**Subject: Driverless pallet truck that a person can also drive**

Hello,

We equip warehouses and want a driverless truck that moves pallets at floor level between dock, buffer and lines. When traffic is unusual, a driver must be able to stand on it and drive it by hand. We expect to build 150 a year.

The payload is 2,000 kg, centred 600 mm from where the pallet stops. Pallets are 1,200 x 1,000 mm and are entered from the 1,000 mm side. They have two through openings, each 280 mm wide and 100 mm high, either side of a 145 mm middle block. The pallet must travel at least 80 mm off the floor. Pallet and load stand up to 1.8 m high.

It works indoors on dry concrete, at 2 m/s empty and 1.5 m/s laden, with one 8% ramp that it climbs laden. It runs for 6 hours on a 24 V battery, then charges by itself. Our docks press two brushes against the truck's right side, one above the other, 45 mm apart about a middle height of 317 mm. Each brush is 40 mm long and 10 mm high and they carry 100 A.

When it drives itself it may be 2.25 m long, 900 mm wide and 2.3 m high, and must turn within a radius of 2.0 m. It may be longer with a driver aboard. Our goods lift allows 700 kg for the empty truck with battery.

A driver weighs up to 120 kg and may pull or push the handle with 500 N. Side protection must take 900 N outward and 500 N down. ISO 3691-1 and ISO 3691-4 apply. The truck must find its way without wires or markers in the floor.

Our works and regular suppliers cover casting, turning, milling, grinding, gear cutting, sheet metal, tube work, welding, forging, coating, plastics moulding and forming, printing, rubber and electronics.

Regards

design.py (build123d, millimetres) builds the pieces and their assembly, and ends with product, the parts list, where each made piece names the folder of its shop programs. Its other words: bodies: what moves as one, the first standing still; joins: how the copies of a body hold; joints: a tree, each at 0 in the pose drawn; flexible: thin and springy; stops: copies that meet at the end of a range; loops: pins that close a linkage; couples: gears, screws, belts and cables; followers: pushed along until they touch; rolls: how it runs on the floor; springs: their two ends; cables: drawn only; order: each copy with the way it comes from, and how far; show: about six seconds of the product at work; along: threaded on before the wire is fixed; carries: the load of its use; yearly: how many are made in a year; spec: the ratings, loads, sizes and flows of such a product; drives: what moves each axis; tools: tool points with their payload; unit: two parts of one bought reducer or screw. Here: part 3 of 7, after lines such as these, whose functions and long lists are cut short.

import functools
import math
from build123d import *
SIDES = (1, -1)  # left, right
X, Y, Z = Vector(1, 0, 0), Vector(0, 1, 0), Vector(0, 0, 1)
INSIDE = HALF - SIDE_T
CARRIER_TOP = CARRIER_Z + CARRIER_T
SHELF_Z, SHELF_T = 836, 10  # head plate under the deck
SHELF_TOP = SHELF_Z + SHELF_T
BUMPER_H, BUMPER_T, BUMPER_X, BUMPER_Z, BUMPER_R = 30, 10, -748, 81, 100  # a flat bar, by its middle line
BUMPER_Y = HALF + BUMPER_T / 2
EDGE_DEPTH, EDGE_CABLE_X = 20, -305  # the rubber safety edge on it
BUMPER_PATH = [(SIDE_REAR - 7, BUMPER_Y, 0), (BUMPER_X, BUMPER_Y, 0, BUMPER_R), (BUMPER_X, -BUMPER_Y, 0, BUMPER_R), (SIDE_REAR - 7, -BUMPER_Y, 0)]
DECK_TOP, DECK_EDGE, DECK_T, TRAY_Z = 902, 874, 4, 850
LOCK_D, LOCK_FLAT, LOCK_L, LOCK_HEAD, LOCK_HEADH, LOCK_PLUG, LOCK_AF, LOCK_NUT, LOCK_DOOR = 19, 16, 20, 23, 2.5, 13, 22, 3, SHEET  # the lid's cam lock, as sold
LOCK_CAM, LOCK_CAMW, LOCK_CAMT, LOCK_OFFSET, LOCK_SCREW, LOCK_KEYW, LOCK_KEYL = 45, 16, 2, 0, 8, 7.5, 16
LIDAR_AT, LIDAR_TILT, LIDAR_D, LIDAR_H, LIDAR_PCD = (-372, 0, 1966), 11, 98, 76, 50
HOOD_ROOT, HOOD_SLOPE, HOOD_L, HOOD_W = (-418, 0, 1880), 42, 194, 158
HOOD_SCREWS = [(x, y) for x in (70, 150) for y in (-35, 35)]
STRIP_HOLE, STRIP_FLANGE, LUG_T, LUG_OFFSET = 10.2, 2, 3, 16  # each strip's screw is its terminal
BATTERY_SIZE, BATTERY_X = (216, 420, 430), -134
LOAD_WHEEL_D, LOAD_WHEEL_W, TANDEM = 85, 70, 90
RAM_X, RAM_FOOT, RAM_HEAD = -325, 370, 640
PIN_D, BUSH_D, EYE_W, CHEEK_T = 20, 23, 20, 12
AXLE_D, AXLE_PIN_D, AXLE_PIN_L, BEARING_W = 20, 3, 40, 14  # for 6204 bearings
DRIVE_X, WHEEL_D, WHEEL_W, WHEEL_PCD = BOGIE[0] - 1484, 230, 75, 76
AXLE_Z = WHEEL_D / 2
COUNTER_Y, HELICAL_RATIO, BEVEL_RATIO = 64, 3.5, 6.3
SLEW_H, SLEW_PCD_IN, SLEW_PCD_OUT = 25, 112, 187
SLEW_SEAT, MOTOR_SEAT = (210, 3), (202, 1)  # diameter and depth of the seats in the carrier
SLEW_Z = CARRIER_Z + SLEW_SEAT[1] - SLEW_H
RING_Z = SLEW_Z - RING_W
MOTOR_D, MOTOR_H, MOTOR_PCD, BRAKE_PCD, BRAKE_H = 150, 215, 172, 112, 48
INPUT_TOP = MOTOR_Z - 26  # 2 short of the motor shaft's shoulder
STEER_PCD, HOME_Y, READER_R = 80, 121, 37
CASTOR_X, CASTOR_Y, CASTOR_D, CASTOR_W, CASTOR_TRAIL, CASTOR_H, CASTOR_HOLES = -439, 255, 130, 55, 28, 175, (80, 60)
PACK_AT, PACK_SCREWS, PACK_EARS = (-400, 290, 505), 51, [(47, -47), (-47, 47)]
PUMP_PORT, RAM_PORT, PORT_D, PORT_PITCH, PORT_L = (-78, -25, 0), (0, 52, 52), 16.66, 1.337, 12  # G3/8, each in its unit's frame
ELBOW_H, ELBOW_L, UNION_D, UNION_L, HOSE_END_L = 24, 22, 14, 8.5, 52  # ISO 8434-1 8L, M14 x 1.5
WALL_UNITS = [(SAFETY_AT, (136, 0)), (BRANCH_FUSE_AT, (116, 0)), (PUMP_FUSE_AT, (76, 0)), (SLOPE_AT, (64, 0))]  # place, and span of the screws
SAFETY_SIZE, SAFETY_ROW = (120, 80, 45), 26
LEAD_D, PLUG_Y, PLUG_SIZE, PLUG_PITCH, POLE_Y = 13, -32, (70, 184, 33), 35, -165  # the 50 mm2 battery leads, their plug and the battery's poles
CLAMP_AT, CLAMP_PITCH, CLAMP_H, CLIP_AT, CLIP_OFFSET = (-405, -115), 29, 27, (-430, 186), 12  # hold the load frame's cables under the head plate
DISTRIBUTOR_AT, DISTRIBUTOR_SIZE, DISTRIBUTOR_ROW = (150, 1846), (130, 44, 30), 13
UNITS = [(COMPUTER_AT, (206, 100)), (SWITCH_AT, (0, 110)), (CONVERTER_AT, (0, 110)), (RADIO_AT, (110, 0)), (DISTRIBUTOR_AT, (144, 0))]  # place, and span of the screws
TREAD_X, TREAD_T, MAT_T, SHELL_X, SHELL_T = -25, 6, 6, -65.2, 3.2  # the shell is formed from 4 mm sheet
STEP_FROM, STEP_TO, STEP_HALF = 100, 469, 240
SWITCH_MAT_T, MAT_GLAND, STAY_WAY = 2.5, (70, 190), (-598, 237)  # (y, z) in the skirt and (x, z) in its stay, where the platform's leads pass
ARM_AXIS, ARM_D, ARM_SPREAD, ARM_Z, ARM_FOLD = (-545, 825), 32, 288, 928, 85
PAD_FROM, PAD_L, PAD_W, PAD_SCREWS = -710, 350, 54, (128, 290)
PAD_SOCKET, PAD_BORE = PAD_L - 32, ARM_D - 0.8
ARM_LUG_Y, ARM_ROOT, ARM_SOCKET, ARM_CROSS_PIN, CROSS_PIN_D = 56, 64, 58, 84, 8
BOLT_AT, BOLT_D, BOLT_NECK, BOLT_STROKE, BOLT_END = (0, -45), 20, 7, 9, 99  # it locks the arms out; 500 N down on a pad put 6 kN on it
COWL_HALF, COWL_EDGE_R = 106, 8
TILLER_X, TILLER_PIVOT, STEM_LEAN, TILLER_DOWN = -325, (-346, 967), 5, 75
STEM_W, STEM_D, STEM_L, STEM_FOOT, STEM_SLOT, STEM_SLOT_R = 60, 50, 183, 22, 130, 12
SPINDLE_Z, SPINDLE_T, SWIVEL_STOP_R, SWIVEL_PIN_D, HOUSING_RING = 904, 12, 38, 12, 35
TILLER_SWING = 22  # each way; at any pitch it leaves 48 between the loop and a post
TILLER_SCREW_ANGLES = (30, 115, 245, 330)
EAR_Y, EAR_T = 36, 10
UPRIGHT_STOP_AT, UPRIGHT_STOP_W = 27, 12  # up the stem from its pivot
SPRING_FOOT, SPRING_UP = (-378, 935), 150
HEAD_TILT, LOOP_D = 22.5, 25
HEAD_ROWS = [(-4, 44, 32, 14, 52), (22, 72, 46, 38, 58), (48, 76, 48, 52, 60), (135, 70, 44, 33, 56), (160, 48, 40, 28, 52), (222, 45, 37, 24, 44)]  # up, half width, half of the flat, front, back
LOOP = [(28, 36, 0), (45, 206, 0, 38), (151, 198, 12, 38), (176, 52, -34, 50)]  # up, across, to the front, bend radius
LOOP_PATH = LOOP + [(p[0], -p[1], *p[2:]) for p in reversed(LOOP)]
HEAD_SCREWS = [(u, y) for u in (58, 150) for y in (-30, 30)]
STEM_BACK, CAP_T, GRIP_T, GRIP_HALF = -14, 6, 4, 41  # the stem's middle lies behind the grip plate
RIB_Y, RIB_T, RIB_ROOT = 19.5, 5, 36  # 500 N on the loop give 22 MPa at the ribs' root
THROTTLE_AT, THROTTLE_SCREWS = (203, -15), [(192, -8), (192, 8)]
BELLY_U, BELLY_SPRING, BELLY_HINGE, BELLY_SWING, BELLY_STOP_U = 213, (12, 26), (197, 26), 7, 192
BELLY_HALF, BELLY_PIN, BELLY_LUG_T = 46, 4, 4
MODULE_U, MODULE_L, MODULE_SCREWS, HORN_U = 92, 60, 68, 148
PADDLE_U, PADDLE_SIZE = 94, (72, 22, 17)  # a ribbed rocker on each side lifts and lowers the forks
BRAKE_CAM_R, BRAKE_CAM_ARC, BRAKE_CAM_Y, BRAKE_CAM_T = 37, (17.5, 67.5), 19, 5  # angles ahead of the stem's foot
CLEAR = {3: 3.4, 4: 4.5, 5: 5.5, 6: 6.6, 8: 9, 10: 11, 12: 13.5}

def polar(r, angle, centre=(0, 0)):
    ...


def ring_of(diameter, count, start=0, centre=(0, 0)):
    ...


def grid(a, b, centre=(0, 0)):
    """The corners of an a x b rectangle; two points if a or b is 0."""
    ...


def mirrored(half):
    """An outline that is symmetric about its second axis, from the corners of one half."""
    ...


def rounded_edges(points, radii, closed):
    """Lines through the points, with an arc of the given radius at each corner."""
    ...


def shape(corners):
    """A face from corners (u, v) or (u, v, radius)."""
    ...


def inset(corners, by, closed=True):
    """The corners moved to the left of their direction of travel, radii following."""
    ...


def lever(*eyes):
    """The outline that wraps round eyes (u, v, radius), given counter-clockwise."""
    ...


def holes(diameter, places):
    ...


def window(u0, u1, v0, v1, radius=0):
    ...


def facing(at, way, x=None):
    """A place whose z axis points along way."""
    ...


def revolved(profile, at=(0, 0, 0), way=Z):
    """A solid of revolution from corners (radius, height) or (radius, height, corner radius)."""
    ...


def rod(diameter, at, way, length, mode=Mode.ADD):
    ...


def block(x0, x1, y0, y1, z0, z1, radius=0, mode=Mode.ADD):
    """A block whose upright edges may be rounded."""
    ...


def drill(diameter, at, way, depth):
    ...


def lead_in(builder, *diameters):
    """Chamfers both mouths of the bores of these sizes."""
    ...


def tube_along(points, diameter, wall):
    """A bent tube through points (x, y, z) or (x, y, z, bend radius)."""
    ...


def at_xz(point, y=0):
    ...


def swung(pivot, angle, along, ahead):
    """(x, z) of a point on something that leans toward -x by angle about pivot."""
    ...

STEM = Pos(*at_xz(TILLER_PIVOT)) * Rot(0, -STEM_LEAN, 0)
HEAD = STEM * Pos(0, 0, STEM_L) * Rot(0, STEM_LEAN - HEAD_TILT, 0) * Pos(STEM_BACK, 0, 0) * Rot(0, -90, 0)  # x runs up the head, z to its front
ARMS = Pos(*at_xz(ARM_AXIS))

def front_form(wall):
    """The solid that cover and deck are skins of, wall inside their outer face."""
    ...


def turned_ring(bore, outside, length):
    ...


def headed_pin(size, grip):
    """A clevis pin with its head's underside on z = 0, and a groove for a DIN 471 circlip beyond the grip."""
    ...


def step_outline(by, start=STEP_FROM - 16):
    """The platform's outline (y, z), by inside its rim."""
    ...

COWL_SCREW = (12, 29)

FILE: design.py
@functools.cache
def pad_form():
    """The pad without its socket; it runs along -x. Its outer face (+z) has a recess that widens to the end, its inner face two wells and a groove. The screws' heads seat on the tube and peg the pad."""
    near, far = PAD_SCREWS
    with BuildPart() as pad:
        with BuildSketch():
            add(shape([(x, y, r) for y, x, r in mirrored([(28, 0, 22), (54, -PAD_L / 2, 1500), (54, -PAD_L, 26)])]))
        extrude(amount=PAD_W / 2, both=True)
        fillet(pad.faces().filter_by(Plane.XY).edges(), 17)
        for s, recess in ((1, [(17 - near, -17, 16), (17 - near, 17, 16), (-10 - PAD_L, 29), (-10 - PAD_L, -29)]), (-1, [(-near, -13), (-near, 13), (-far, 13), (-far, -13)])):
            rims = [Pos(0, 0, s * (PAD_W / 2 - deep)) * shape(inset(recess, deep)).outer_wire() for deep in (-1, 4)]
            add(Solid.make_loft(rims, True), mode=Mode.SUBTRACT)
            for x in PAD_SCREWS:
                add(revolved([(0, 0), (2.75, 0), (2.75, ARM_D / 2 + 3), (9, ARM_D / 2 + 3), (14 if s > 0 else 24, PAD_W / 2 + 1), (0, PAD_W / 2 + 1)], (-x, 0, 0), Z * s), mode=Mode.SUBTRACT)
    return pad.part


def make_arm_pad():
    with BuildPart() as pad:
        add(pad_form())
        drill(PAD_BORE, (-PAD_SOCKET, 0, 0), X, PAD_L)
    return pad.part


def cowl_form(wall):
    """The pivot housing: a round nose that runs into a keel, with a crease down its middle."""
    def section(y, nose, keel):
        return Plane.XZ.offset(-y) * shape(inset([(84, 58), (nose, 58, 46), (nose, -22, 30), (keel[0], keel[1]), (84, keel[1])], wall)).outer_wire()
    edge = COWL_HALF - wall
    form = Solid.make_loft([section(-edge, -41, (8, -92)), section(0, -57, (0, -116)), section(edge, -41, (8, -92))], True)
    return form.fillet(COWL_EDGE_R - wall, [e for e in form.edges() if abs(e.center().Y) > edge - 0.1 and e.center().X < 60 and e.center().Z > -80])


def make_arm_cowl():
    with BuildPart() as cowl:
        add(cowl_form(0))
        add(cowl_form(4), mode=Mode.SUBTRACT)
        for s in SIDES:
            seat = ARM_LUG_Y + CHEEK_T / 2
            add(revolved([(0, seat), (6, seat), (6, seat + 14), (8, seat + 18), (8, COWL_HALF - 1), (0, COWL_HALF - 1)], at_xz(COWL_SCREW), Y * s))  # its slim end passes the lock sector
            drill(CLEAR[5], at_xz(COWL_SCREW, s * seat), Y * s, 50)
            drill(10, at_xz(COWL_SCREW, s * (seat + 30)), Y * s, 50)
        drill(BOLT_D + 2, at_xz(BOLT_AT, BOLT_END), Y, COWL_HALF)  # for the thumb
        add(ARMS.inverse() * front_form(-1.5).cut(Solid.make_box(400, 800, 200, Plane((-600, -400, DECK_EDGE + 2)))), mode=Mode.SUBTRACT)
        block(74, 100, -120, 120, -130, 70, mode=Mode.SUBTRACT)
        with BuildSketch(Plane.YZ):  # blunts the keel's edge
            add(shape([(0, -112), (120, -84), (120, -130), (-120, -130), (-120, -84)]))
        extrude(amount=40, both=True, mode=Mode.SUBTRACT)
        with BuildSketch(Plane.XZ):
            add(lever((0, 0, 18), (90, 0, 18)))
        extrude(amount=COWL_HALF + 1, both=True, mode=Mode.SUBTRACT)
    return cowl.part


# ---------------------------------------------------------------- tiller

SWIVEL_STOP = 180 - TILLER_SWING - 2 * math.degrees(math.asin(SWIVEL_PIN_D / 2 / SWIVEL_STOP_R))
SPINDLE_TOP = SPINDLE_Z + SPINDLE_T
HOUSING_Z, HOUSING_TOP = SHELF_TOP - 6, SPINDLE_Z - 4
STEM_STOP = swung(TILLER_PIVOT, STEM_LEAN + TILLER_DOWN, 75, STEM_D / 2 + 5)
SPRING_HEAD = swung(TILLER_PIVOT, STEM_LEAN, SPRING_UP, 0)
BASE_SCREW, BRAKE_SWITCH_SCREWS = (-322, 968), grid(0, 12)
BRAKE_SWITCH_H = TILLER_PIVOT[1] - BRAKE_CAM_R - 1 - SPINDLE_TOP
EAR_TOP = [(-306, 1004, 8), (-336, 1004, 20), (-438, 960, 10)]


def make_tiller_housing():
    """Two 6005 seats."""
    low, top, seat = HOUSING_Z, HOUSING_TOP, 46.98 / 2
    with BuildPart() as housing:
        add(revolved([(seat + 0.4, low), (29.5, low), (30, low + 0.5), (30, SHELF_TOP), (48, SHELF_TOP), (48, SHELF_TOP + HOUSING_RING), (30, SHELF_TOP + HOUSING_RING), (30, top), (seat + 0.4, top),
                      (seat, top - 0.4), (seat, top - 12), (21, top - 12), (21, low + 12), (seat, low + 12), (seat, low + 0.4)]))
        for a in TILLER_SCREW_ANGLES:
            drill(CLEAR[6], (*polar(40, a), SHELF_TOP), Z, HOUSING_RING)
        for s in SIDES:
            drill(SWIVEL_PIN_D, (*polar(SWIVEL_STOP_R, s * SWIVEL_STOP), SHELF_TOP), Z, HOUSING_RING)
    return housing.part


def make_tiller_spindle():
    end, clip = SHELF_Z - 22, HOUSING_Z - 0.1
    with BuildPart() as spindle:
        add(revolved([(5.5, end), (11.7, end), (12.5, end + 0.8), (12.5, clip - 1.3), (11.95, clip - 1.3), (11.95, clip), (12.5, clip), (12.5, HOUSING_TOP), (15.5, HOUSING_TOP),
                      (15.5, SPINDLE_Z), (48, SPINDLE_Z), (48, SPINDLE_TOP), (5.5, SPINDLE_TOP)]))
        drill(SWIVEL_PIN_D, (-SWIVEL_STOP_R, 0, SPINDLE_Z), Z, SPINDLE_T)
        for x, y in BRAKE_SWITCH_SCREWS:
            drill(3, (TILLER_PIVOT[0] - TILLER_X + x, y, SPINDLE_Z), Z, SPINDLE_T)
    return spindle.part


def make_bearing_spacer():
    return turned_ring(25.2, 31, HOUSING_TOP - HOUSING_Z - 24)


def make_tiller_ear():
    with BuildPart() as ear:
        with BuildSketch(Plane.XZ):
            add(shape([(EAR_TOP[0][0], SPINDLE_TOP), *EAR_TOP, (EAR_TOP[-1][0], 936, 8), (-385, SPINDLE_TOP)]))
            holes(16, [TILLER_PIVOT])
            holes(10, [STEM_STOP])
            holes(8, [SPRING_FOOT])
            holes(4, [BASE_SCREW])
        extrude(amount=EAR_T / 2, both=True)
        lead_in(ear, 16, 10, 8)
    return ear.part


def make_upright_stop():
    """Welded between the ears, behind the stem. 500 N on the loop give 6.5 kN here, and 25 MPa in the welds."""
    with BuildPart() as bar:
        Box(UPRIGHT_STOP_W, 2 * EAR_Y - EAR_T, UPRIGHT_STOP_W)
    return bar.part


def base_cover(side):
    """Half of the tiller's base: a drum, a nose and a raised cheek."""
    face = EAR_Y + EAR_T / 2
    with BuildPart() as cover:
        with BuildSketch(Plane.XZ):
            add(shape([(-296, SPINDLE_Z + 1), (-298, 1012, 24), (-345, 1012, 30), (-476, 948, 14), (-470, SPINDLE_Z + 1)]))
        extrude(amount=-face - 9)
        fillet([e for e in cover.faces().sort_by(Axis.Y)[-1].edges() if e.center().Z > SPINDLE_Z + 2], 5)
        add(revolved([(0, SPINDLE_Z + 1), (55, SPINDLE_Z + 1), (53.5, 958, 8), (0, 972)], (TILLER_X, 0, 0)))
        with BuildSketch(Plane.XZ):
            add(lever((-322, 992, 16), (-385, 964, 5), (-320, 964, 14)))
        extrude(amount=-face - 13)
        block(-500, -250, -70, 0.3, 890, 1020, mode=Mode.SUBTRACT)
        drill(99, (TILLER_X, 0, SPINDLE_Z), Z, SPINDLE_T + 6)
        with BuildSketch(Plane.XZ):
            add(shape(inset([(EAR_TOP[0][0], SPINDLE_Z), *EAR_TOP, (EAR_TOP[-1][0], SPINDLE_Z)], -1.5)))
        extrude(amount=-face, mode=Mode.SUBTRACT)
        block(-480, -312, 0, STEM_W / 2 + 2, 936, 1020, mode=Mode.SUBTRACT)
        for at, size in ((TILLER_PIVOT, 30), (SPRING_FOOT, 20)):
            drill(size, at_xz(at, face - 1), Y, 6.5)
        drill(CLEAR[4], at_xz(BASE_SCREW), Y, 70)
        drill(9, at_xz(BASE_SCREW, face + 6), Y, 30)
        if side < 0:
            mirror(about=Plane.XZ, mode=Mode.REPLACE)
    return cover.part


def make_left_base_cover():
    return base_cover(1)


def make_right_base_cover():
    return base_cover(-1)


def make_stem():
    """z runs up from the pivot; the gas spring passes through the slot in its front, and its sleeves go in there."""
    with BuildPart() as stem:
        with BuildSketch(Plane.XY.offset(-STEM_FOOT)):
            RectangleRounded(STEM_D, STEM_W, 6)
            RectangleRounded(STEM_D - 6, STEM_W - 6, 3, mode=Mode.SUBTRACT)
        extrude(amount=STEM_FOOT + STEM_L + 20)
        split(bisect_by=Plane(Pos(0, 0, STEM_L) * Rot(0, STEM_LEAN - HEAD_TILT, 0)), keep=Keep.BOTTOM)
        with BuildSketch(Plane.YZ.offset(-STEM_D / 2)):
            add(lever((0, -STEM_FOOT - 10, STEM_SLOT_R), (0, STEM_SLOT, STEM_SLOT_R)))
        extrude(amount=4, mode=Mode.SUBTRACT)
        drill(24, (0, -STEM_W, 0), Y, 2 * STEM_W)
        drill(8.1, (0, -STEM_W, SPRING_UP), Y, 2 * STEM_W)
    return stem.part


def make_stem_boss():
    end = EAR_Y - EAR_T / 2 - 0.3
    with BuildPart() as boss:
        add(revolved([(9, -end), (11.95, -end), (11.95, end), (9, end)]))
        lead_in(boss, 18)
    return boss.part


def make_brake_cam():
    """Welded on the corner of the stem's foot. The brake switch sees it from about 5 to 70 degrees of pitch, so the brake closes with the tiller upright or flat."""
    first, last = (270 - angle for angle in BRAKE_CAM_ARC)
    with BuildPart() as cam:
        with BuildSketch(Plane.XZ):
            add(shape([(0, 0), polar(2 * BRAKE_CAM_R, first), polar(2 * BRAKE_CAM_R, last)]))
            Circle(BRAKE_CAM_R, mode=Mode.INTERSECT)
            window(-STEM_D / 2, STEM_D / 2, -STEM_FOOT, STEM_L)
        extrude(amount=BRAKE_CAM_T / 2, both=True)
    return cam.part


def make_stem_cap():
    """Welded all round on the stem's end; grip plate and ribs stand on it."""
    with BuildPart() as cap:
        with BuildSketch(Plane.YZ):
            with Locations((0, STEM_BACK)):
                RectangleRounded(STEM_W - 2, STEM_D, 5)
            holes(22, [(0, -GRIP_T / 2 - RIB_ROOT / 2)])  # cable way
        extrude(amount=CAP_T)
    return cap.part


def make_tiller_pin():
    return headed_pin(16, 2 * EAR_Y + EAR_T)


def make_spring_foot_pin():
    return headed_pin(8, 2 * EAR_Y + EAR_T)


def make_spring_head_pin():
    return headed_pin(8, STEM_W)


def make_grip_plate():
    """The steel core of the head: cap, ribs and loop are welded to it."""
    along = (Vector(*LOOP[1][:3]) - Vector(*LOOP[0])).normalized().cross(Z)
    seat = [Vector(*LOOP[0]) + along * (15 * s) for s in (-1, 1)]  # square to the loop's end
    half = [(STEM_W / 2 - 1, CAP_T), *((p.Y, p.X) for p in seat), (GRIP_HALF, 140), (GRIP_HALF, BELLY_U + 5)]
    with BuildPart() as plate:
        with BuildSketch():
            add(shape([(u, y) for y, u in mirrored(half)]))
            for u in (MODULE_U - 66, MODULE_U + 66):  # cable ways
                window(u - 14, u + 14, -11, 11, 5)
            holes(CLEAR[4], HEAD_SCREWS)
            holes(CLEAR[3], THROTTLE_SCREWS)
            holes(3, grid(0, 36, (BELLY_U, 0)) + grid(MODULE_SCREWS, 0, (MODULE_U, 0)))
        extrude(amount=GRIP_T / 2, both=True)
    return plate.part


def make_grip_rib():
    """Runs behind the grip plate from the stem's cap to the loop's top bar."""
    u, _, w, _ = LOOP[-1]
    with BuildPart() as rib:
        with BuildSketch(Plane.XZ):
            add(shape([(CAP_T, -GRIP_T / 2), (u, -GRIP_T / 2), (u, w), (CAP_T, -GRIP_T / 2 - RIB_ROOT)]))
            holes(LOOP_D, [(u, w)])
        extrude(amount=RIB_T / 2, both=True)
    return rib.part


def make_belly_lug():
    """Carries a hinge pin of the belly button, whose lower wall rests on its heel."""
    u, w = BELLY_HINGE
    with BuildPart() as lug:
        with BuildSketch(Plane.XZ):
            add(shape([(BELLY_STOP_U, GRIP_T / 2), (u + 11, GRIP_T / 2), (u + 4, w + 4.5, 3.5), (u - 4, w + 4.5, 3.5), (u - 4, w - 6), (BELLY_STOP_U, w - 10)]))
            holes(BELLY_PIN, [BELLY_HINGE])
        extrude(amount=BELLY_LUG_T / 2, both=True)
    return lug.part


def make_grip_loop():
    with BuildPart() as loop:
        add(tube_along(LOOP_PATH, LOOP_D, 2))
    return loop.part


@functools.cache
def head_form(wall):
    rims = []
    for k, (u, half, flat, front, back) in enumerate(HEAD_ROWS):
        corners = mirrored([(flat, -back, 10), (half, -back / 2.4, 12), (half, front / 3, 12), (flat, front, 6)])
        rims.append(Plane.YZ.offset(u + wall * ((k == 0) - (k == len(HEAD_ROWS) - 1))) * shape(inset(corners, wall * (1.4 if k in (0, 1, 3, 4) else 1))).outer_wire())
    return Solid.make_loft(rims, True)


def panel_face(u):
    """A place on the head's flat front."""
    (u0, *_, w0, _), (u1, *_, w1, _) = HEAD_ROWS[2:4]
    return Pos(u, 0, w0 + (w1 - w0) * (u - u0) / (u1 - u0)) * Rot(0, math.degrees(math.atan2(w0 - w1, u1 - u0)), 0)


def back_face(u):
    """A place on the head's flat back."""
    (u0, *_, w0), (u1, *_, w1) = HEAD_ROWS[3:5]
    return facing((u, 0, -w0 - (w1 - w0) * (u - u0) / (u1 - u0)), (w0 - w1, 0, u0 - u1), (u1 - u0, 0, w0 - w1))


def flank_face(u, side):
    """A place in the middle of the slant between the head's back and its side."""
    ends = [(Vector(up, side * flat, -back), Vector(up, side * half, -back / 2.4)) for up, half, flat, _, back in HEAD_ROWS[2:4]]
    low, high = ((a + b) / 2 for a, b in ends)
    way = (high - low).cross(ends[0][1] - ends[0][0]) * -side
    return facing(low + (high - low) * ((u - low.X) / (high.X - low.X)), way, high - low)


def head_shell(side):
    """The front (1) or back (-1) half of the head."""
    with BuildPart() as shell:
        add(head_form(0))
        add(head_form(3), mode=Mode.SUBTRACT)
        for u, y in HEAD_SCREWS:
            add(Solid.make_cylinder(6.5, 70, Plane((u, y, 2 * side), z_dir=Z * side)) & head_form(1))
        split(bisect_by=Plane.XY.offset(0.1 * side), keep=Keep.TOP if side > 0 else Keep.BOTTOM)
        for s in SIDES:
            drill(LOOP_D + 1, (LOOP[0][0], s * LOOP[0][1], 0), (LOOP[1][0] - LOOP[0][0], s * (LOOP[1][1] - LOOP[0][1]), 0), 70)
        add(HEAD.inverse() * STEM * Solid.make_box(STEM_D + 1.5, STEM_W + 1.5, STEM_L + 16, Plane((-STEM_D / 2 - 0.75, -STEM_W / 2 - 0.75, 0))), mode=Mode.SUBTRACT)
        if side > 0:
            block(BELLY_STOP_U - 6, 240, -60, 60, 0, 60, mode=Mode.SUBTRACT)  # the belly button covers this end
            add(panel_face(112) * Solid.make_box(36, 30, 20, Plane((-18, -15, -10))), mode=Mode.SUBTRACT)
            add(panel_face(70) * Solid.make_cylinder(12, 3, Plane((0, 0, -4))))
            add(panel_face(70) * Solid.make_cylinder(8.25, 20, Plane((0, 0, -10))), mode=Mode.SUBTRACT)
            for u, y in HEAD_SCREWS:
                drill(CLEAR[4], (u, y, 0), Z, 70)
                drill(8.6, (u, y, 22), Z, 50)
        else:
            for (u, w), size in ((THROTTLE_AT, 9), (LOOP[-1][:3:2], LOOP_D + 1)):
                drill(size, (u, -60, w), Y, 120)
                block(u - size / 2, u + size / 2, -60, 60, w, 0, mode=Mode.SUBTRACT)
            for u, y in HEAD_SCREWS:
                drill(3.3, (u, y, 0), -Z, 20)
            for place in (back_face(HORN_U), *(flank_face(PADDLE_U, s) for s in SIDES)):
                add(place * Solid.make_cylinder(11.5, 4, Plane((0, 0, -5))))
                add(place * Solid.make_cylinder(8.25, 20, Plane((0, 0, -10))), mode=Mode.SUBTRACT)
            for s in SIDES:  # seats that keep the lift switches from turning
                add(flank_face(PADDLE_U, s) * Solid.make_box(PADDLE_SIZE[0] + 0.6, PADDLE_SIZE[1] + 0.6, 10, Plane((-PADDLE_SIZE[0] / 2 - 0.3, -PADDLE_SIZE[1] / 2 - 0.3, -1))), mode=Mode.SUBTRACT)
    return shell.part


def make_head_front():
    return head_shell(1)


def make_head_back():
    return head_shell(-1)


def released(u, w):
    """Where a point of the pressed belly button lies when it is let go."""
    arm = Vector(u - BELLY_HINGE[0], w - BELLY_HINGE[1]).rotate(Axis.Z, BELLY_SWING)
    return (BELLY_HINGE[0] + arm.X, BELLY_HINGE[1] + arm.Y)


def make_belly_button():
    """Pressed against the driver, it sends the truck away from him. It is hinged at its lower front edge, so a push on the head's end or on its front works it; its side walls land on the head's back half."""
    end, inner = HEAD_ROWS[-1][0], GRIP_HALF + 0.5
    rim, throat, lip = released(end, -0.1)[1], released(end + 1, -0.1)[0], released(end + 1, -42)
    with BuildPart() as button:
        with BuildSketch(Plane.XZ):
            add(shape([(BELLY_STOP_U - 2, rim), (BELLY_STOP_U - 5, 35, 4), (230, 51, 20), (250, 16, 40), (257, -24, 4), (*lip, 2), (throat, rim)]))
        extrude(amount=BELLY_HALF, both=True)
        fillet(button.faces().filter_by(Plane.XZ).edges().filter_by(lambda e: e.center().X > lip[0] + 4 or e.center().Z > 30), 3)
        block(BELLY_STOP_U, throat, -inner, inner, 0, BELLY_SPRING[1], mode=Mode.SUBTRACT)
        block(BELLY_STOP_U - 6, BELLY_U, -inner, inner, 0, 10, mode=Mode.SUBTRACT)
        for s in SIDES:
            block(BELLY_STOP_U, BELLY_HINGE[0] + 9, *sorted((s * inner, s * (inner - BELLY_LUG_T - 2))), 0, BELLY_HINGE[1] + 6, mode=Mode.SUBTRACT)
            drill(BELLY_PIN + 0.3, at_xz(BELLY_HINGE, s * inner), Y * s, BELLY_HALF - inner)
    return button.part


def make_belly_spring():
    with BuildPart() as spring:
        rod(12, (0, 0, 0), Z, BELLY_SPRING[1] - BELLY_SPRING[0])
        drill(10, (0, 0, 0), Z, BELLY_SPRING[1])
    return spring.part


def make_throttle_wing():
    """Two thumb paddles on a hub; z is its axis, x runs up the head."""
    with BuildPart() as wing:
        with BuildSketch():
            add(shape([(16, -14, 12), (13, 20, 30), (2, 44, 30), (-10, 60, 2), (-15, 56, 2), (-3, 36, 20), (-10, 2, 14), (-38, -16, 4), (-32, -28, 5)]))
            with BuildSketch(mode=Mode.SUBTRACT):
                Circle(4)
                window(-5, 5, 3, 5)
        extrude(amount=24)
    return wing.part


# ---------------------------------------------------------------- bought units, drawn to their outer sizes

def make_gearbox_case():
    """Helical-bevel drive gearbox, 22:1. Its origin is on the floor under the steering axis."""
    with BuildPart() as case:
        with BuildSketch(Plane.XY.offset(WHEEL_D + 4)):
            add(lever((0, 0, 68), (0, COUNTER_Y, 63)))
        extrude(amount=RING_Z - WHEEL_D - 4)
        rod(69.96, (0, 0, RING_Z), Z, 6)
        with BuildSketch(Plane.XZ.offset(-WHEEL_W / 2 - 4)):
            add(shape([(-40, WHEEL_D + 6), (-50, AXLE_Z), (50, AXLE_Z), (40, WHEEL_D + 6)]))
        extrude(amount=-52)
        add(revolved([(0, 24), (34, 24), (34, WHEEL_W / 2 + 4), (72, WHEEL_W / 2 + 4), (72, 92, 8), (34, 106, 6), (0, 106)], (0, 0, AXLE_Z), Y))
        for x, y in ring_of(126, 8, 22.5):
            rod(11, (x, 90, AXLE_Z + y), Y, 11)  # cover bolts
        rod(18, (0, 90, 200), Y, 10)  # fill plug
        drill(105, (0, COUNTER_Y, WHEEL_D + 10), Z, 16)
        drill(34, (0, 0, WHEEL_D + 10), Z, 16)
        drill(24.06, (0, 0, WHEEL_D + 20), Z, 40)
        drill(22.06, (0, COUNTER_Y, AXLE_Z + 40), Z, 108)
        drill(128, (0, 52, AXLE_Z), Y, 36)
        drill(35.06, (0, 20, AXLE_Z), Y, 79)
        for x, y in ring_of(SLEW_PCD_IN, 8, 22.5):
            drill(8, (x, y, RING_Z), -Z, 14)
    return case.part


def make_gearbox_input():
    """The helical pinion, drawn to its pitch circle, with a socket for the motor's shaft."""
    r = COUNTER_Y / (1 + HELICAL_RATIO) - 0.3
    with BuildPart() as pinion:
        add(revolved([(0, WHEEL_D + 10.2), (r, WHEEL_D + 10.2), (r, WHEEL_D + 25.8), (12, WHEEL_D + 25.8), (12, INPUT_TOP), (8, INPUT_TOP), (8, INPUT_TOP - 30), (0, INPUT_TOP - 30)]))
        block(-2.5, 2.5, -10.3, 0, INPUT_TOP - 30, INPUT_TOP, mode=Mode.SUBTRACT)  # DIN 6885 keyway, 5 wide
    return pinion.part


def make_gearbox_countershaft():
    """Helical wheel and spiral bevel pinion on one shaft."""
    r = COUNTER_Y * HELICAL_RATIO / (1 + HELICAL_RATIO) - 0.3
    with BuildPart() as shaft:
        add(revolved([(0, AXLE_Z + 44), (7, AXLE_Z + 44), (9.5, AXLE_Z + 60), (11, AXLE_Z + 64), (11, WHEEL_D + 10.2), (r, WHEEL_D + 10.2), (r, WHEEL_D + 25.8), (11, WHEEL_D + 25.8), (11, WHEEL_D + 32), (0, WHEEL_D + 32)]))
    return shaft.part


def make_gearbox_output():
    """Crown wheel, wheel shaft and hub flange; y is its axis."""
    with BuildPart() as shaft:
        add(revolved([(0, -8), (25, -8), (25, 8), (50, 8), (50, 23.8), (17.5, 23.8), (17.5, 78), (43, 78), (44, COUNTER_Y + 7.6), (60, COUNTER_Y + 10.1), (60, 87.8), (17.5, 87.8), (17.5, 98), (0, 98)], way=Y))
        for x, z in ring_of(WHEEL_PCD, 5):
            drill(10, (x, 8, z), Y, 16)
    return shaft.part


def make_drive_wheel_centre():
    w = WHEEL_W / 2
    with BuildPart() as centre:
        add(revolved([(25.05, -8), (84, -8, 6), (86, -w), (95, -w), (95, w), (86, w), (84, 8, 6), (25.05, 8)], way=Y))
        for x, z in ring_of(WHEEL_PCD, 5):
            drill(CLEAR[10], (x, -8, z), Y, 16)
    return centre.part


def make_drive_tyre():
    w = WHEEL_W / 2
    with BuildPart() as tyre:
        add(revolved([(95, -w), (AXLE_Z, -w, 6), (AXLE_Z, w, 6), (95, w)], way=Y))
    return tyre.part


def make_slewing_outer_ring():
    r = SLEW_SEAT[0] / 2 - 0.03
    with BuildPart() as ring:
        add(revolved([(74, 2), (r - 1, 2), (r, 3), (r, SLEW_H - 0.6), (r - 0.6, SLEW_H), (74, SLEW_H), (74, 19), (80.5, 12.5), (74, 6)]))
        for x, y in ring_of(SLEW_PCD_OUT, 8, 22.5):
            drill(8, (x, y, 0), Z, SLEW_H)
    return ring.part


def make_slewing_inner_ring():
    """The row of balls is drawn as one ridge."""
    with BuildPart() as ring:
        add(revolved([(45, 0.6), (45.6, 0), (73.9, 0), (73.9, 6.05), (80.35, 12.5), (73.9, 18.95), (73.9, SLEW_H - 2), (45, SLEW_H - 2)]))
        with Locations(*[(x, y, SLEW_H - 2) for x, y in ring_of(SLEW_PCD_IN, 8, 22.5)]):
            CounterBoreHole(CLEAR[8] / 2, 7, 8)
    return ring.part


def make_traction_stator():
    """Case, end shields and winding; its flange lies on z = 0."""
    r = MOTOR_D / 2
    with BuildPart() as motor:
        add(revolved([(10.03, -8), (49.2, -8), (49.97, -7.2), (49.97, 0), (r, 0), (r, 30), (r - 5, 30), (r - 5, MOTOR_H - 28), (r, MOTOR_H - 28), (r, MOTOR_H), (10.03, MOTOR_H),
                      (10.03, MOTOR_H - 22), (40, MOTOR_H - 22), (40, 20), (10.03, 20)]))
        with BuildSketch(Plane.XY.offset(30)):
            with PolarLocations(r - 3, 24):
                Rectangle(5.8, 3)  # cooling ribs
        extrude(amount=MOTOR_H - 58)
        with BuildSketch():
            for at in ring_of(MOTOR_PCD, 4, 45):
                add(lever((at[0] * 0.8, at[1] * 0.8, 12), (*at, 10)))
            holes(CLEAR[8], ring_of(MOTOR_PCD, 4, 45))
        extrude(amount=10)
        block(r - 8, r + 16, -40, 40, 150, 185, 4)  # terminal board
        for y in (-25, 0, 25):
            rod(10, (r + 9, y, 185), Z, 10)
        for x, y in ring_of(BRAKE_PCD, 3, 90):
            drill(6, (x, y, MOTOR_H), -Z, 16)
    return motor.part


def make_traction_rotor():
    with BuildPart() as rotor:
        add(revolved([(0, -52), (7.4, -52), (8, -51.4), (8, -24), (10, -24), (10, 20.2), (14, 20.2), (14, 45), (39.4, 45), (39.4, MOTOR_H - 47), (14, MOTOR_H - 47), (14, MOTOR_H - 22.2), (10, MOTOR_H - 22.2),
                      (10, MOTOR_H + BRAKE_H + 13.4), (9.4, MOTOR_H + BRAKE_H + 14), (0, MOTOR_H + BRAKE_H + 14)]))
        block(5, 10, -2.48, 2.48, -50, -27)  # keys for the gearbox and the brake
        block(6.5, 12.5, -2.98, 2.98, MOTOR_H + 2, MOTOR_H + 18)
    return rotor.part


def make_brake_body():
    """Coil body and armature plate, on three spacer sleeves."""
    with BuildPart() as brake:
        add(revolved([(19, 9.2), (64, 9.2), (64, 16), (62, 16), (62, 17), (64, 17), (64, BRAKE_H - 1), (63, BRAKE_H), (19, BRAKE_H)]))
        for x, y in ring_of(BRAKE_PCD, 3, 90):
            rod(10, (x, y, 0), Z, 10)
            drill(6.4, (x, y, 0), Z, BRAKE_H)
        for x, y in grid(2 * READER_R, 16):
            drill(3, (x, y, BRAKE_H), -Z, 9)
    return brake.part


def make_brake_disc():
    with BuildPart() as disc:
        add(revolved([(10, 0.1), (48, 0.1), (48, 9.1), (17, 9.1), (17, 20), (10, 20)]))
        block(0, 12.8, -3, 3, 0, 20, mode=Mode.SUBTRACT)  # DIN 6885 keyway, 6 wide
    return disc.part


def encoder_ring(bore, outside, set_screw=0):
    with BuildPart() as ring:
        add(revolved([(bore / 2, 0), (outside / 2, 0), (outside / 2, 10), (bore / 2, 10)]))
        if set_screw:
            drill(set_screw, (0, 0, 5), Y, outside)
    return ring.part


def make_encoder_reader():
    with BuildPart() as reader:
        block(-11, 7, -13, 13, 0, 12, 2)
        for x, y in grid(0, 16):
            drill(CLEAR[3], (x, y, 0), Z, 12)
    return reader.part


def make_steering_motor():
    """Brushless motor with absolute encoder on a planetary gearbox; its flange lies on z = 0."""
    with BuildPart() as motor:
        add(revolved([(10.03, -40), (24.3, -40), (24.97, -39.3), (24.97, 0), (31, 0), (31, 85), (0, 85), (0, 30), (10.03, 30)]))
        with BuildSketch():
            for at in ring_of(STEER_PCD, 4, 45):
                add(lever((at[0] * 0.6, at[1] * 0.6, 9), (*at, 7)))
            holes(CLEAR[6], ring_of(STEER_PCD, 4, 45))
        extrude(amount=8)
        with BuildSketch(Plane.XY.offset(85)):
            RectangleRounded(60, 60, 18)
        extrude(amount=105)
        rod(54, (0, 0, 190), Z, 26)
        rod(16, (28, 0, 172), X, 14)
        rod(12, (0, 0, 216), Z, 10)  # socket of the encoder's safe output
    return motor.part


def make_steering_shaft():
    """The gearbox's output shaft with its key."""
    end, seat = RING_Z - 1.5 - CARRIER_TOP, SLEW_Z - CARRIER_TOP
    with BuildPart() as shaft:
        add(revolved([(0, end), (7.5, end), (7.99, end + 0.5), (7.99, seat), (10, seat), (10, 29.8), (0, 29.8)]))
        block(5, 10, -2.48, 2.48, end + 2, seat - 2)
        drill(6, (0, 0, end), Z, 18)
    return shaft.part


def make_castor_plate():
    """The top of its plate is z = 0."""
    with BuildPart() as plate:
        block(-52, 52, -42, 42, -6, 0, 8)
        add(revolved([(0, -6), (30, -6), (30, -14), (10, -14), (10, -22.2), (15, -22.2), (15, -27), (0, -27)]))
        for x, y in grid(*CASTOR_HOLES):
            drill(CLEAR[8], (x, y, -6), Z, 6)
    return plate.part


def make_castor_fork():
    """Swivel head, elastomer spring, legs and axle."""
    axle, w = CASTOR_D / 2 - CASTOR_H, CASTOR_W / 2 + 1
    with BuildPart() as fork:
        add(revolved([(10.05, -14.1), (36, -14.1), (36, -22.1), (22, -22.1), (22, -38), (16, -38), (16, -22.1), (10.05, -22.1)]))
        with BuildSketch(Plane.XZ.offset(w)) as leg:
            add(shape([(22, -19), (-22, -19), (-CASTOR_TRAIL - 20, axle - 16, 16), (-CASTOR_TRAIL + 14, axle - 16, 14), (22, -60, 20)]))
        extrude(amount=6)
        extrude(Pos(0, 2 * w, 0) * leg.sketch, amount=-6)
        rod(15, (-CASTOR_TRAIL, -w - 9, axle), Y, 2 * w + 18)
    return fork.part


def make_castor_wheel():
    r, w = CASTOR_D / 2, CASTOR_W / 2
    with BuildPart() as wheel:
        add(revolved([(7.55, -w - 0.8), (18, -w - 0.8), (22, -w + 8), (46, -w + 8), (50, -w), (r, -w, 7), (r, w, 7), (50, w), (46, w - 8), (22, w - 8), (18, w + 0.8), (7.55, w + 0.8)], way=Y))
    return wheel.part


def make_load_wheel():
    r, w = LOAD_WHEEL_D / 2, LOAD_WHEEL_W / 2
    half = [(r, w, 4), (23.49, w), (23.49, w - BEARING_W), (20, w - BEARING_W)]
    with BuildPart() as wheel:
        add(revolved(half + [(p[0], -p[1], *p[2:]) for p in reversed(half)]))
    return wheel.part

def make_cylinder_barrel():
    """Its origin is the middle of the foot pin."""
    top = RAM_HEAD - RAM_FOOT - 62
    with BuildPart() as barrel:
        add(revolved([(0, 26), (31, 26), (33, 28), (33, top - 22), (35, top - 22), (35, top), (26, top), (26, top + 3), (22.55, top + 3), (22.55, top - 28), (27.5, top - 28), (27.5, 40), (0, 40)]))
        rod(44, (0, -EYE_W / 2, 0), Y, EYE_W)
        block(-18, 18, -EYE_W / 2, EYE_W / 2, 0, 27)
        rod(26, RAM_PORT, -Y, 26)  # G3/8 port with a hose burst valve
        drill(PORT_D, RAM_PORT, -Y, PORT_L + 2)
        drill(8, RAM_PORT, -Y, 32)
        drill(PIN_D + 0.02, (0, -EYE_W, 0), Y, 2 * EYE_W)
    return barrel.part


def make_cylinder_ram():
    head = RAM_HEAD - RAM_FOOT
    with BuildPart() as ram:
        add(revolved([(0, 40.5), (27.45, 40.5), (27.45, 66), (22.5, 66), (22.5, head - 54), (0, head - 54)]))
        rod(44, (0, -EYE_W / 2, head), Y, EYE_W)
        block(-18, 18, -EYE_W / 2, EYE_W / 2, head - 55, head)
        drill(PIN_D + 0.02, (0, -EYE_W, head), Y, 2 * EYE_W)
    return ram.part


def make_pump_block():
    """Gear pump with relief, check and lowering valves."""
    wall = INSIDE - PACK_AT[1]
    with BuildPart() as manifold:
        block(-58, 58, -58, wall, -28, 28, 6)
        rod(34, (-25, -58, 0), -Y, 46)  # lowering solenoid
        rod(34, PUMP_PORT, X, 20)  # G3/8 pressure port
        drill(PORT_D, PUMP_PORT, X, PORT_L + 2)
        drill(8, PUMP_PORT, X, 30)
        for x, z in grid(PACK_SCREWS, 0):
            drill(8, (x, wall, z), -Y, 20)
        for x, y in PACK_EARS:
            drill(6, (x, y, -28), Z, 56)
    return manifold.part


def make_hose_elbow():
    """It stands on its port at z = 0, and is locked with its leg along x."""
    with BuildPart() as elbow:
        rod(PORT_D, (0, 0, 0), -Z, PORT_L)
        hexagon(22, 0, 8)
        block(-8, 8, -8, 8, 8, ELBOW_H + 8, 3)
        rod(UNION_D, (0, 0, ELBOW_H), X, ELBOW_L)
        drill(6, (0, 0, -PORT_L), Z, PORT_L + ELBOW_H + 4)
        drill(5, (0, 0, ELBOW_H), X, ELBOW_L)
    return elbow.part


def make_hose_end():
    """Union nut and crimped ferrule."""
    with BuildPart() as end:
        hexagon(17, 0, 17)
        add(revolved([(0, 17), (5.5, 17), (5.5, 22), (9.25, 22), (9.25, HOSE_END_L, 1.5), (0, HOSE_END_L)]))
        drill(UNION_D, (0, 0, 0), Z, UNION_L)
        drill(5, (0, 0, 0), Z, HOSE_END_L)
    return end.part


def pack_ears(z):
    with BuildSketch(Plane.XY.offset(z)) as ears:
        for x, y in PACK_EARS:
            add(lever((x * 0.92, y * 0.92, 7), (x, y, 8)))
        holes(CLEAR[6], PACK_EARS)
    return ears.sketch


def make_pump_motor():
    with BuildPart() as motor:
        extrude(pack_ears(28), amount=8, dir=Z)
        add(revolved([(0, 28), (56, 28), (56, 165), (57, 165), (57, 205, 10), (0, 205)]))
        block(-24, 24, -98, -54, 110, 165, 8)  # start contactor
        for x in (-12, 12):
            rod(8, (x, -78, 165), Z, 12)
    return motor.part


def make_oil_tank():
    with BuildPart() as tank:
        extrude(pack_ears(-36), amount=8, dir=Z)
        add(revolved([(57, -28), (57, -155, 16), (0, -155), (0, -152), (54, -152, 13), (54, -28)]))
        rod(26, (-39, -39, -55), (-1, -1, 0), 20)  # filler
    return tank.part


def make_battery():
    long, wide, high = BATTERY_SIZE
    with BuildPart() as pack:
        block(-long / 2, long / 2, -wide / 2, wide / 2, 0, high, 8)
        block(-90, 90, -wide / 2 - 26, wide / 2 + 26, 0, 5, 6)
        for x, y in grid(150, wide + 30):
            drill(CLEAR[6], (x, y, 0), Z, 5)
        for s in SIDES:
            rod(22, (s * PLUG_PITCH / 2, POLE_Y, high), Z, 24)
            drill(6, (0, PLUG_Y + s * PLUG_PITCH / 2, high), -Z, 15)
            block(-25, 25, s * 200 - 4, s * 200 + 4, high, high + 32)
            drill(20, (0, s * 200 - 5, high + 17), Y, 10)  # lifting eyes
    return pack.part


def make_battery_plug():
    """Both halves, mated; the battery's half is screwed down."""
    wide, long, high = PLUG_SIZE
    with BuildPart() as plug:
        block(-wide / 2, wide / 2, -long / 2, long / 2, 0, high, 5)
        block(-wide / 2, wide / 2, 34, 35, high - 2, high, mode=Mode.SUBTRACT)
        for x, y in grid(0, PLUG_PITCH):
            drill(CLEAR[6], (x, y, 0), Z, high)
    return plug.part


def make_lead_clamp():
    """DIN 3015-3 twin clamp; it lies on z = 0 and the leads run along y."""
    with BuildPart() as clamp:
        block(-26.5, 26.5, -15, 15, 0, CLAMP_H, 3)
        for s in SIDES:
            drill(LEAD_D, (s * CLAMP_PITCH / 2, -15, CLAMP_H / 2), Y, 30)
        drill(CLEAR[8], (0, 0, 0), Z, CLAMP_H)
    return clamp.part


def make_cable_clip():
    """It lies on z = 0 and the cable runs along x."""
    with BuildPart() as clip:
        block(-6, 6, -6, CLIP_OFFSET, 0, 1.6)
        rod(11, (-6, CLIP_OFFSET, 5.5), X, 12)
        drill(7, (-6, CLIP_OFFSET, 5.5), X, 12)
        drill(CLEAR[5], (0, 0, 0), Z, 2)
    return clip.part


def make_strip_lug():
    """Its palm lies on z = 0; the barrel stands up beside the screw."""
    with BuildPart() as lug:
        with BuildSketch():
            add(lever((0, 0, 7), (LUG_OFFSET, 0, 6)))
            holes(6.4, [(0, 0)])
        extrude(amount=LUG_T)
        rod(10, (LUG_OFFSET, 0, 0), Z, 20)
    return lug.part


def module(wide, high, deep, screws, size, studs=0, ribs=0, sockets=True):
    """An electrical unit on a base plate with ears; it is mounted on z = 0."""
    reach_x, reach_y = max(wide / 2, max(x for x, _ in screws) + 6), max(high / 2, max(y for _, y in screws) + 6)
    with BuildPart() as unit:
        block(-reach_x, reach_x, -reach_y, reach_y, 0, 4, 3)
        block(-wide / 2, wide / 2, -high / 2, high / 2, 4, deep, 6)
        for k in range(studs):
            rod(11, ((k - (studs - 1) / 2) * 24, high / 2 - 14, deep), Z, 9)
        for k in range(ribs):
            block((k - (ribs - 1) / 2) * 14 - 1.5, (k - (ribs - 1) / 2) * 14 + 1.5, 6 - high / 2, high / 2 - 6, deep, deep + 6)
        if sockets:
            block(-wide / 3, wide / 3, 8 - high / 2, 20 - high / 2, deep, deep + 7)  # keyed signal sockets
        for x, y in screws:
            drill(CLEAR[size], (x, y, 0), Z, 4)
    return unit.part


def two_row_module(size, screws, screw_size, row):
    wide, high, deep = size
    with BuildPart() as unit:
        add(module(wide, high, deep, screws, screw_size, sockets=False))
        for s in SIDES:
            block(6 - wide / 2, wide / 2 - 6, s * row - 6, s * row + 6, deep, deep + 7)  # keyed sockets
    return unit.part


def make_safety_controller():
    return two_row_module(SAFETY_SIZE, grid(*WALL_UNITS[0][1]), 5, SAFETY_ROW)


def make_distribution_block():
    return two_row_module(DISTRIBUTOR_SIZE, grid(*UNITS[-1][1]), 4, DISTRIBUTOR_ROW)


def make_tiller_module():
    """Its keyed sockets are in both ends."""
    return module(MODULE_L, 28, 20, grid(MODULE_SCREWS, 0), 3, sockets=False)


def make_antenna():
    with BuildPart() as antenna:
        add(revolved([(0, -14), (6, -14), (6, 0), (22, 0), (20, 14, 6), (0, 14)]))
    return antenna.part


def make_safety_edge():
    """A hollow rubber profile with a contact strip inside, drawn solid."""
    path = Wire(rounded_edges([Vector(*p[:3]) for p in BUMPER_PATH], [p[3] if len(p) > 3 else 0 for p in BUMPER_PATH], False))
    back, half = BUMPER_Y + BUMPER_T / 2, BUMPER_H / 2
    with BuildPart() as edge:
        with BuildSketch(Plane.YZ.offset(BUMPER_PATH[0][0])):
            add(shape([(back, -half), (back + EDGE_DEPTH, -half, half), (back + EDGE_DEPTH, half, half), (back, half)]))
        sweep(path=path)
    return edge.part


def make_switch_mat():
    with BuildPart() as mat:
        with BuildSketch(Plane.YZ.offset(TREAD_X)):
            add(shape(step_outline(6, STEP_FROM - 3)))
        extrude(amount=SWITCH_MAT_T)
    return mat.part


def make_lock_barrel():
    with BuildPart() as barrel:
        Cylinder(LOCK_D / 2, LOCK_L, align=(Align.CENTER, Align.CENTER, Align.MAX))
        Box(LOCK_D, LOCK_FLAT, 2 * LOCK_L, mode=Mode.INTERSECT)
        Cylinder(LOCK_HEAD / 2, LOCK_HEADH, align=(Align.CENTER, Align.CENTER, Align.MIN))
        chamfer(barrel.edges().group_by(Axis.Z)[-1], 0.4 * LOCK_HEADH)
        Cylinder(LOCK_PLUG / 2 + 0.05, 3 * LOCK_L, mode=Mode.SUBTRACT)
    return barrel.part


def make_lock_plug():
    root = -LOCK_L - 0.2  # the cam's near side
    with BuildPart() as plug:
        with Locations((0, 0, LOCK_HEADH)):
            Cylinder(LOCK_PLUG / 2, LOCK_HEADH + LOCK_L + 0.2, align=(Align.CENTER, Align.CENTER, Align.MAX))
            Box(2.3, LOCK_KEYW + 0.3, 2 * LOCK_KEYL + 1, mode=Mode.SUBTRACT)  # keyway
        with BuildSketch(Plane.XY.offset(root - LOCK_CAMT)):
            Circle(LOCK_CAMW / 2)
            Rectangle(LOCK_CAMW / 2 + 4, LOCK_CAMW, align=(Align.MIN, Align.CENTER))
        extrude(amount=LOCK_CAMT)
        with Locations((LOCK_CAMW / 2 + 2, 0, root)):  # the step of an offset cam
            Box(LOCK_CAMT, LOCK_CAMW, LOCK_OFFSET + LOCK_CAMT, align=(Align.MIN, Align.CENTER, Align.MAX))
        with Locations((LOCK_CAMW / 2 + 2, 0, root - LOCK_OFFSET)):
            Box(LOCK_CAM - LOCK_CAMW / 2 - 2, LOCK_CAMW, LOCK_CAMT, align=(Align.MIN, Align.CENTER, Align.MAX))
        fillet(plug.edges().filter_by(Axis.Z).group_by(Axis.X)[-1], 3)
        with BuildSketch(Plane.XY.offset(root - 5.5)):
            RegularPolygon(LOCK_SCREW / 2, 6, major_radius=False)
        extrude(amount=5.5 - LOCK_CAMT)  # the cam's screw
    return plug.part


def make_lock_nut():
    with BuildPart() as nut:
        with BuildSketch(Plane.XY.offset(-LOCK_DOOR - LOCK_NUT)):
            RegularPolygon(LOCK_AF / 2, 6, major_radius=False)
            Circle(LOCK_D / 2 + 0.05, mode=Mode.SUBTRACT)
        extrude(amount=LOCK_NUT)
    return nut.part


def make_lock_key():
    with BuildPart() as key:
        with BuildSketch(Plane.YZ):
            with Locations((0, LOCK_HEADH - LOCK_KEYL)):
                Rectangle(LOCK_KEYW, LOCK_KEYL + 8, align=(Align.CENTER, Align.MIN))
            with Locations((0, LOCK_HEADH + 14)):
                Ellipse(11, 12)
            with Locations((0, LOCK_HEADH + 0.3)):
                Rectangle(LOCK_KEYW + 4, 6, align=(Align.CENTER, Align.MIN))
            with Locations((0, LOCK_HEADH + 20.5)):
                Circle(2.5, mode=Mode.SUBTRACT)
            with Locations(*[(LOCK_KEYW / 2 + 0.4, LOCK_HEADH - z) for z in (4, 6.5, 9, 11.5)]):  # cuts for the wafers
                RegularPolygon(1.5, 4, mode=Mode.SUBTRACT)
        extrude(amount=1, both=True)
    return key.part


def make_lidar():
    with BuildPart() as lidar:
        add(revolved([(0, 0), (LIDAR_D / 2, 0), (LIDAR_D / 2, 12), (LIDAR_D / 2 - 1, 13), (LIDAR_D / 2 - 1, LIDAR_H - 13), (0, LIDAR_H - 13)]))
        rod(14, (LIDAR_D / 2 - 4, 0, 9), X, 18)
        for x, y in ring_of(LIDAR_PCD, 3):
            drill(4, (x, y, 0), Z, 10)
    return lidar.part


def make_lidar_cap():
    with BuildPart() as cap:
        add(revolved([(0, LIDAR_H - 13), (LIDAR_D / 2, LIDAR_H - 13), (LIDAR_D / 2, LIDAR_H - 5), (LIDAR_D / 2 - 1.5, LIDAR_H - 5), (LIDAR_D / 2 - 1.5, LIDAR_H, 4), (0, LIDAR_H)]))
        with BuildSketch(Plane.XY.offset(LIDAR_H)):
            with PolarLocations(LIDAR_D / 2, 4, 45):
                Circle(3)
        extrude(amount=-11, mode=Mode.SUBTRACT)
    return cap.part


def make_obstacle_camera():
    with BuildPart() as camera:
        with BuildSketch(Plane.XY.offset(-3)):
            add(shape([(48, -66, 6), (HOOD_L - 8, -66, 14), (HOOD_L + 4, 0, 200), (HOOD_L - 8, 66, 14), (48, 66, 6)]))
        extrude(amount=-62)
        for x, y in HOOD_SCREWS:
            drill(4, (x, y, -3), -Z, 10)
    return camera.part


def make_pallet_camera():
    with BuildPart() as camera:
        block(-40, 40, -40, 40, -28, 0, 4)
        for x in (-18, 18):
            drill(20, (x, 0, -28), Z, 3)
        for x, y in grid(60, 60):
            drill(4, (x, y, 0), -Z, 10)
    return camera.part


def make_low_scanner():
    with BuildPart() as scanner:
        block(-29, 29, -29, 29, 0, 24, 5)
        for x, y in grid(44, 44):
            drill(4, (x, y, 0), Z, 10)
    return scanner.part


def make_low_scanner_window():
    with BuildPart() as dome:
        add(revolved([(0, 24), (23, 24), (25, 58, 3), (0, 58)]))
    return dome.part


def make_tip_sensor():
    """Hangs under the fork's top and looks out through the slot."""
    with BuildPart() as sensor:
        block(-57, 57, -57, 57, -10, 0, 8)
        block(-30, 50, -32, 32, -20, -10, 8)
        rod(50, (20, 0, -42), Z, 22)
        for x, y in grid(100, 100):
            drill(4, (x, y, 0), -Z, 10)
    return sensor.part
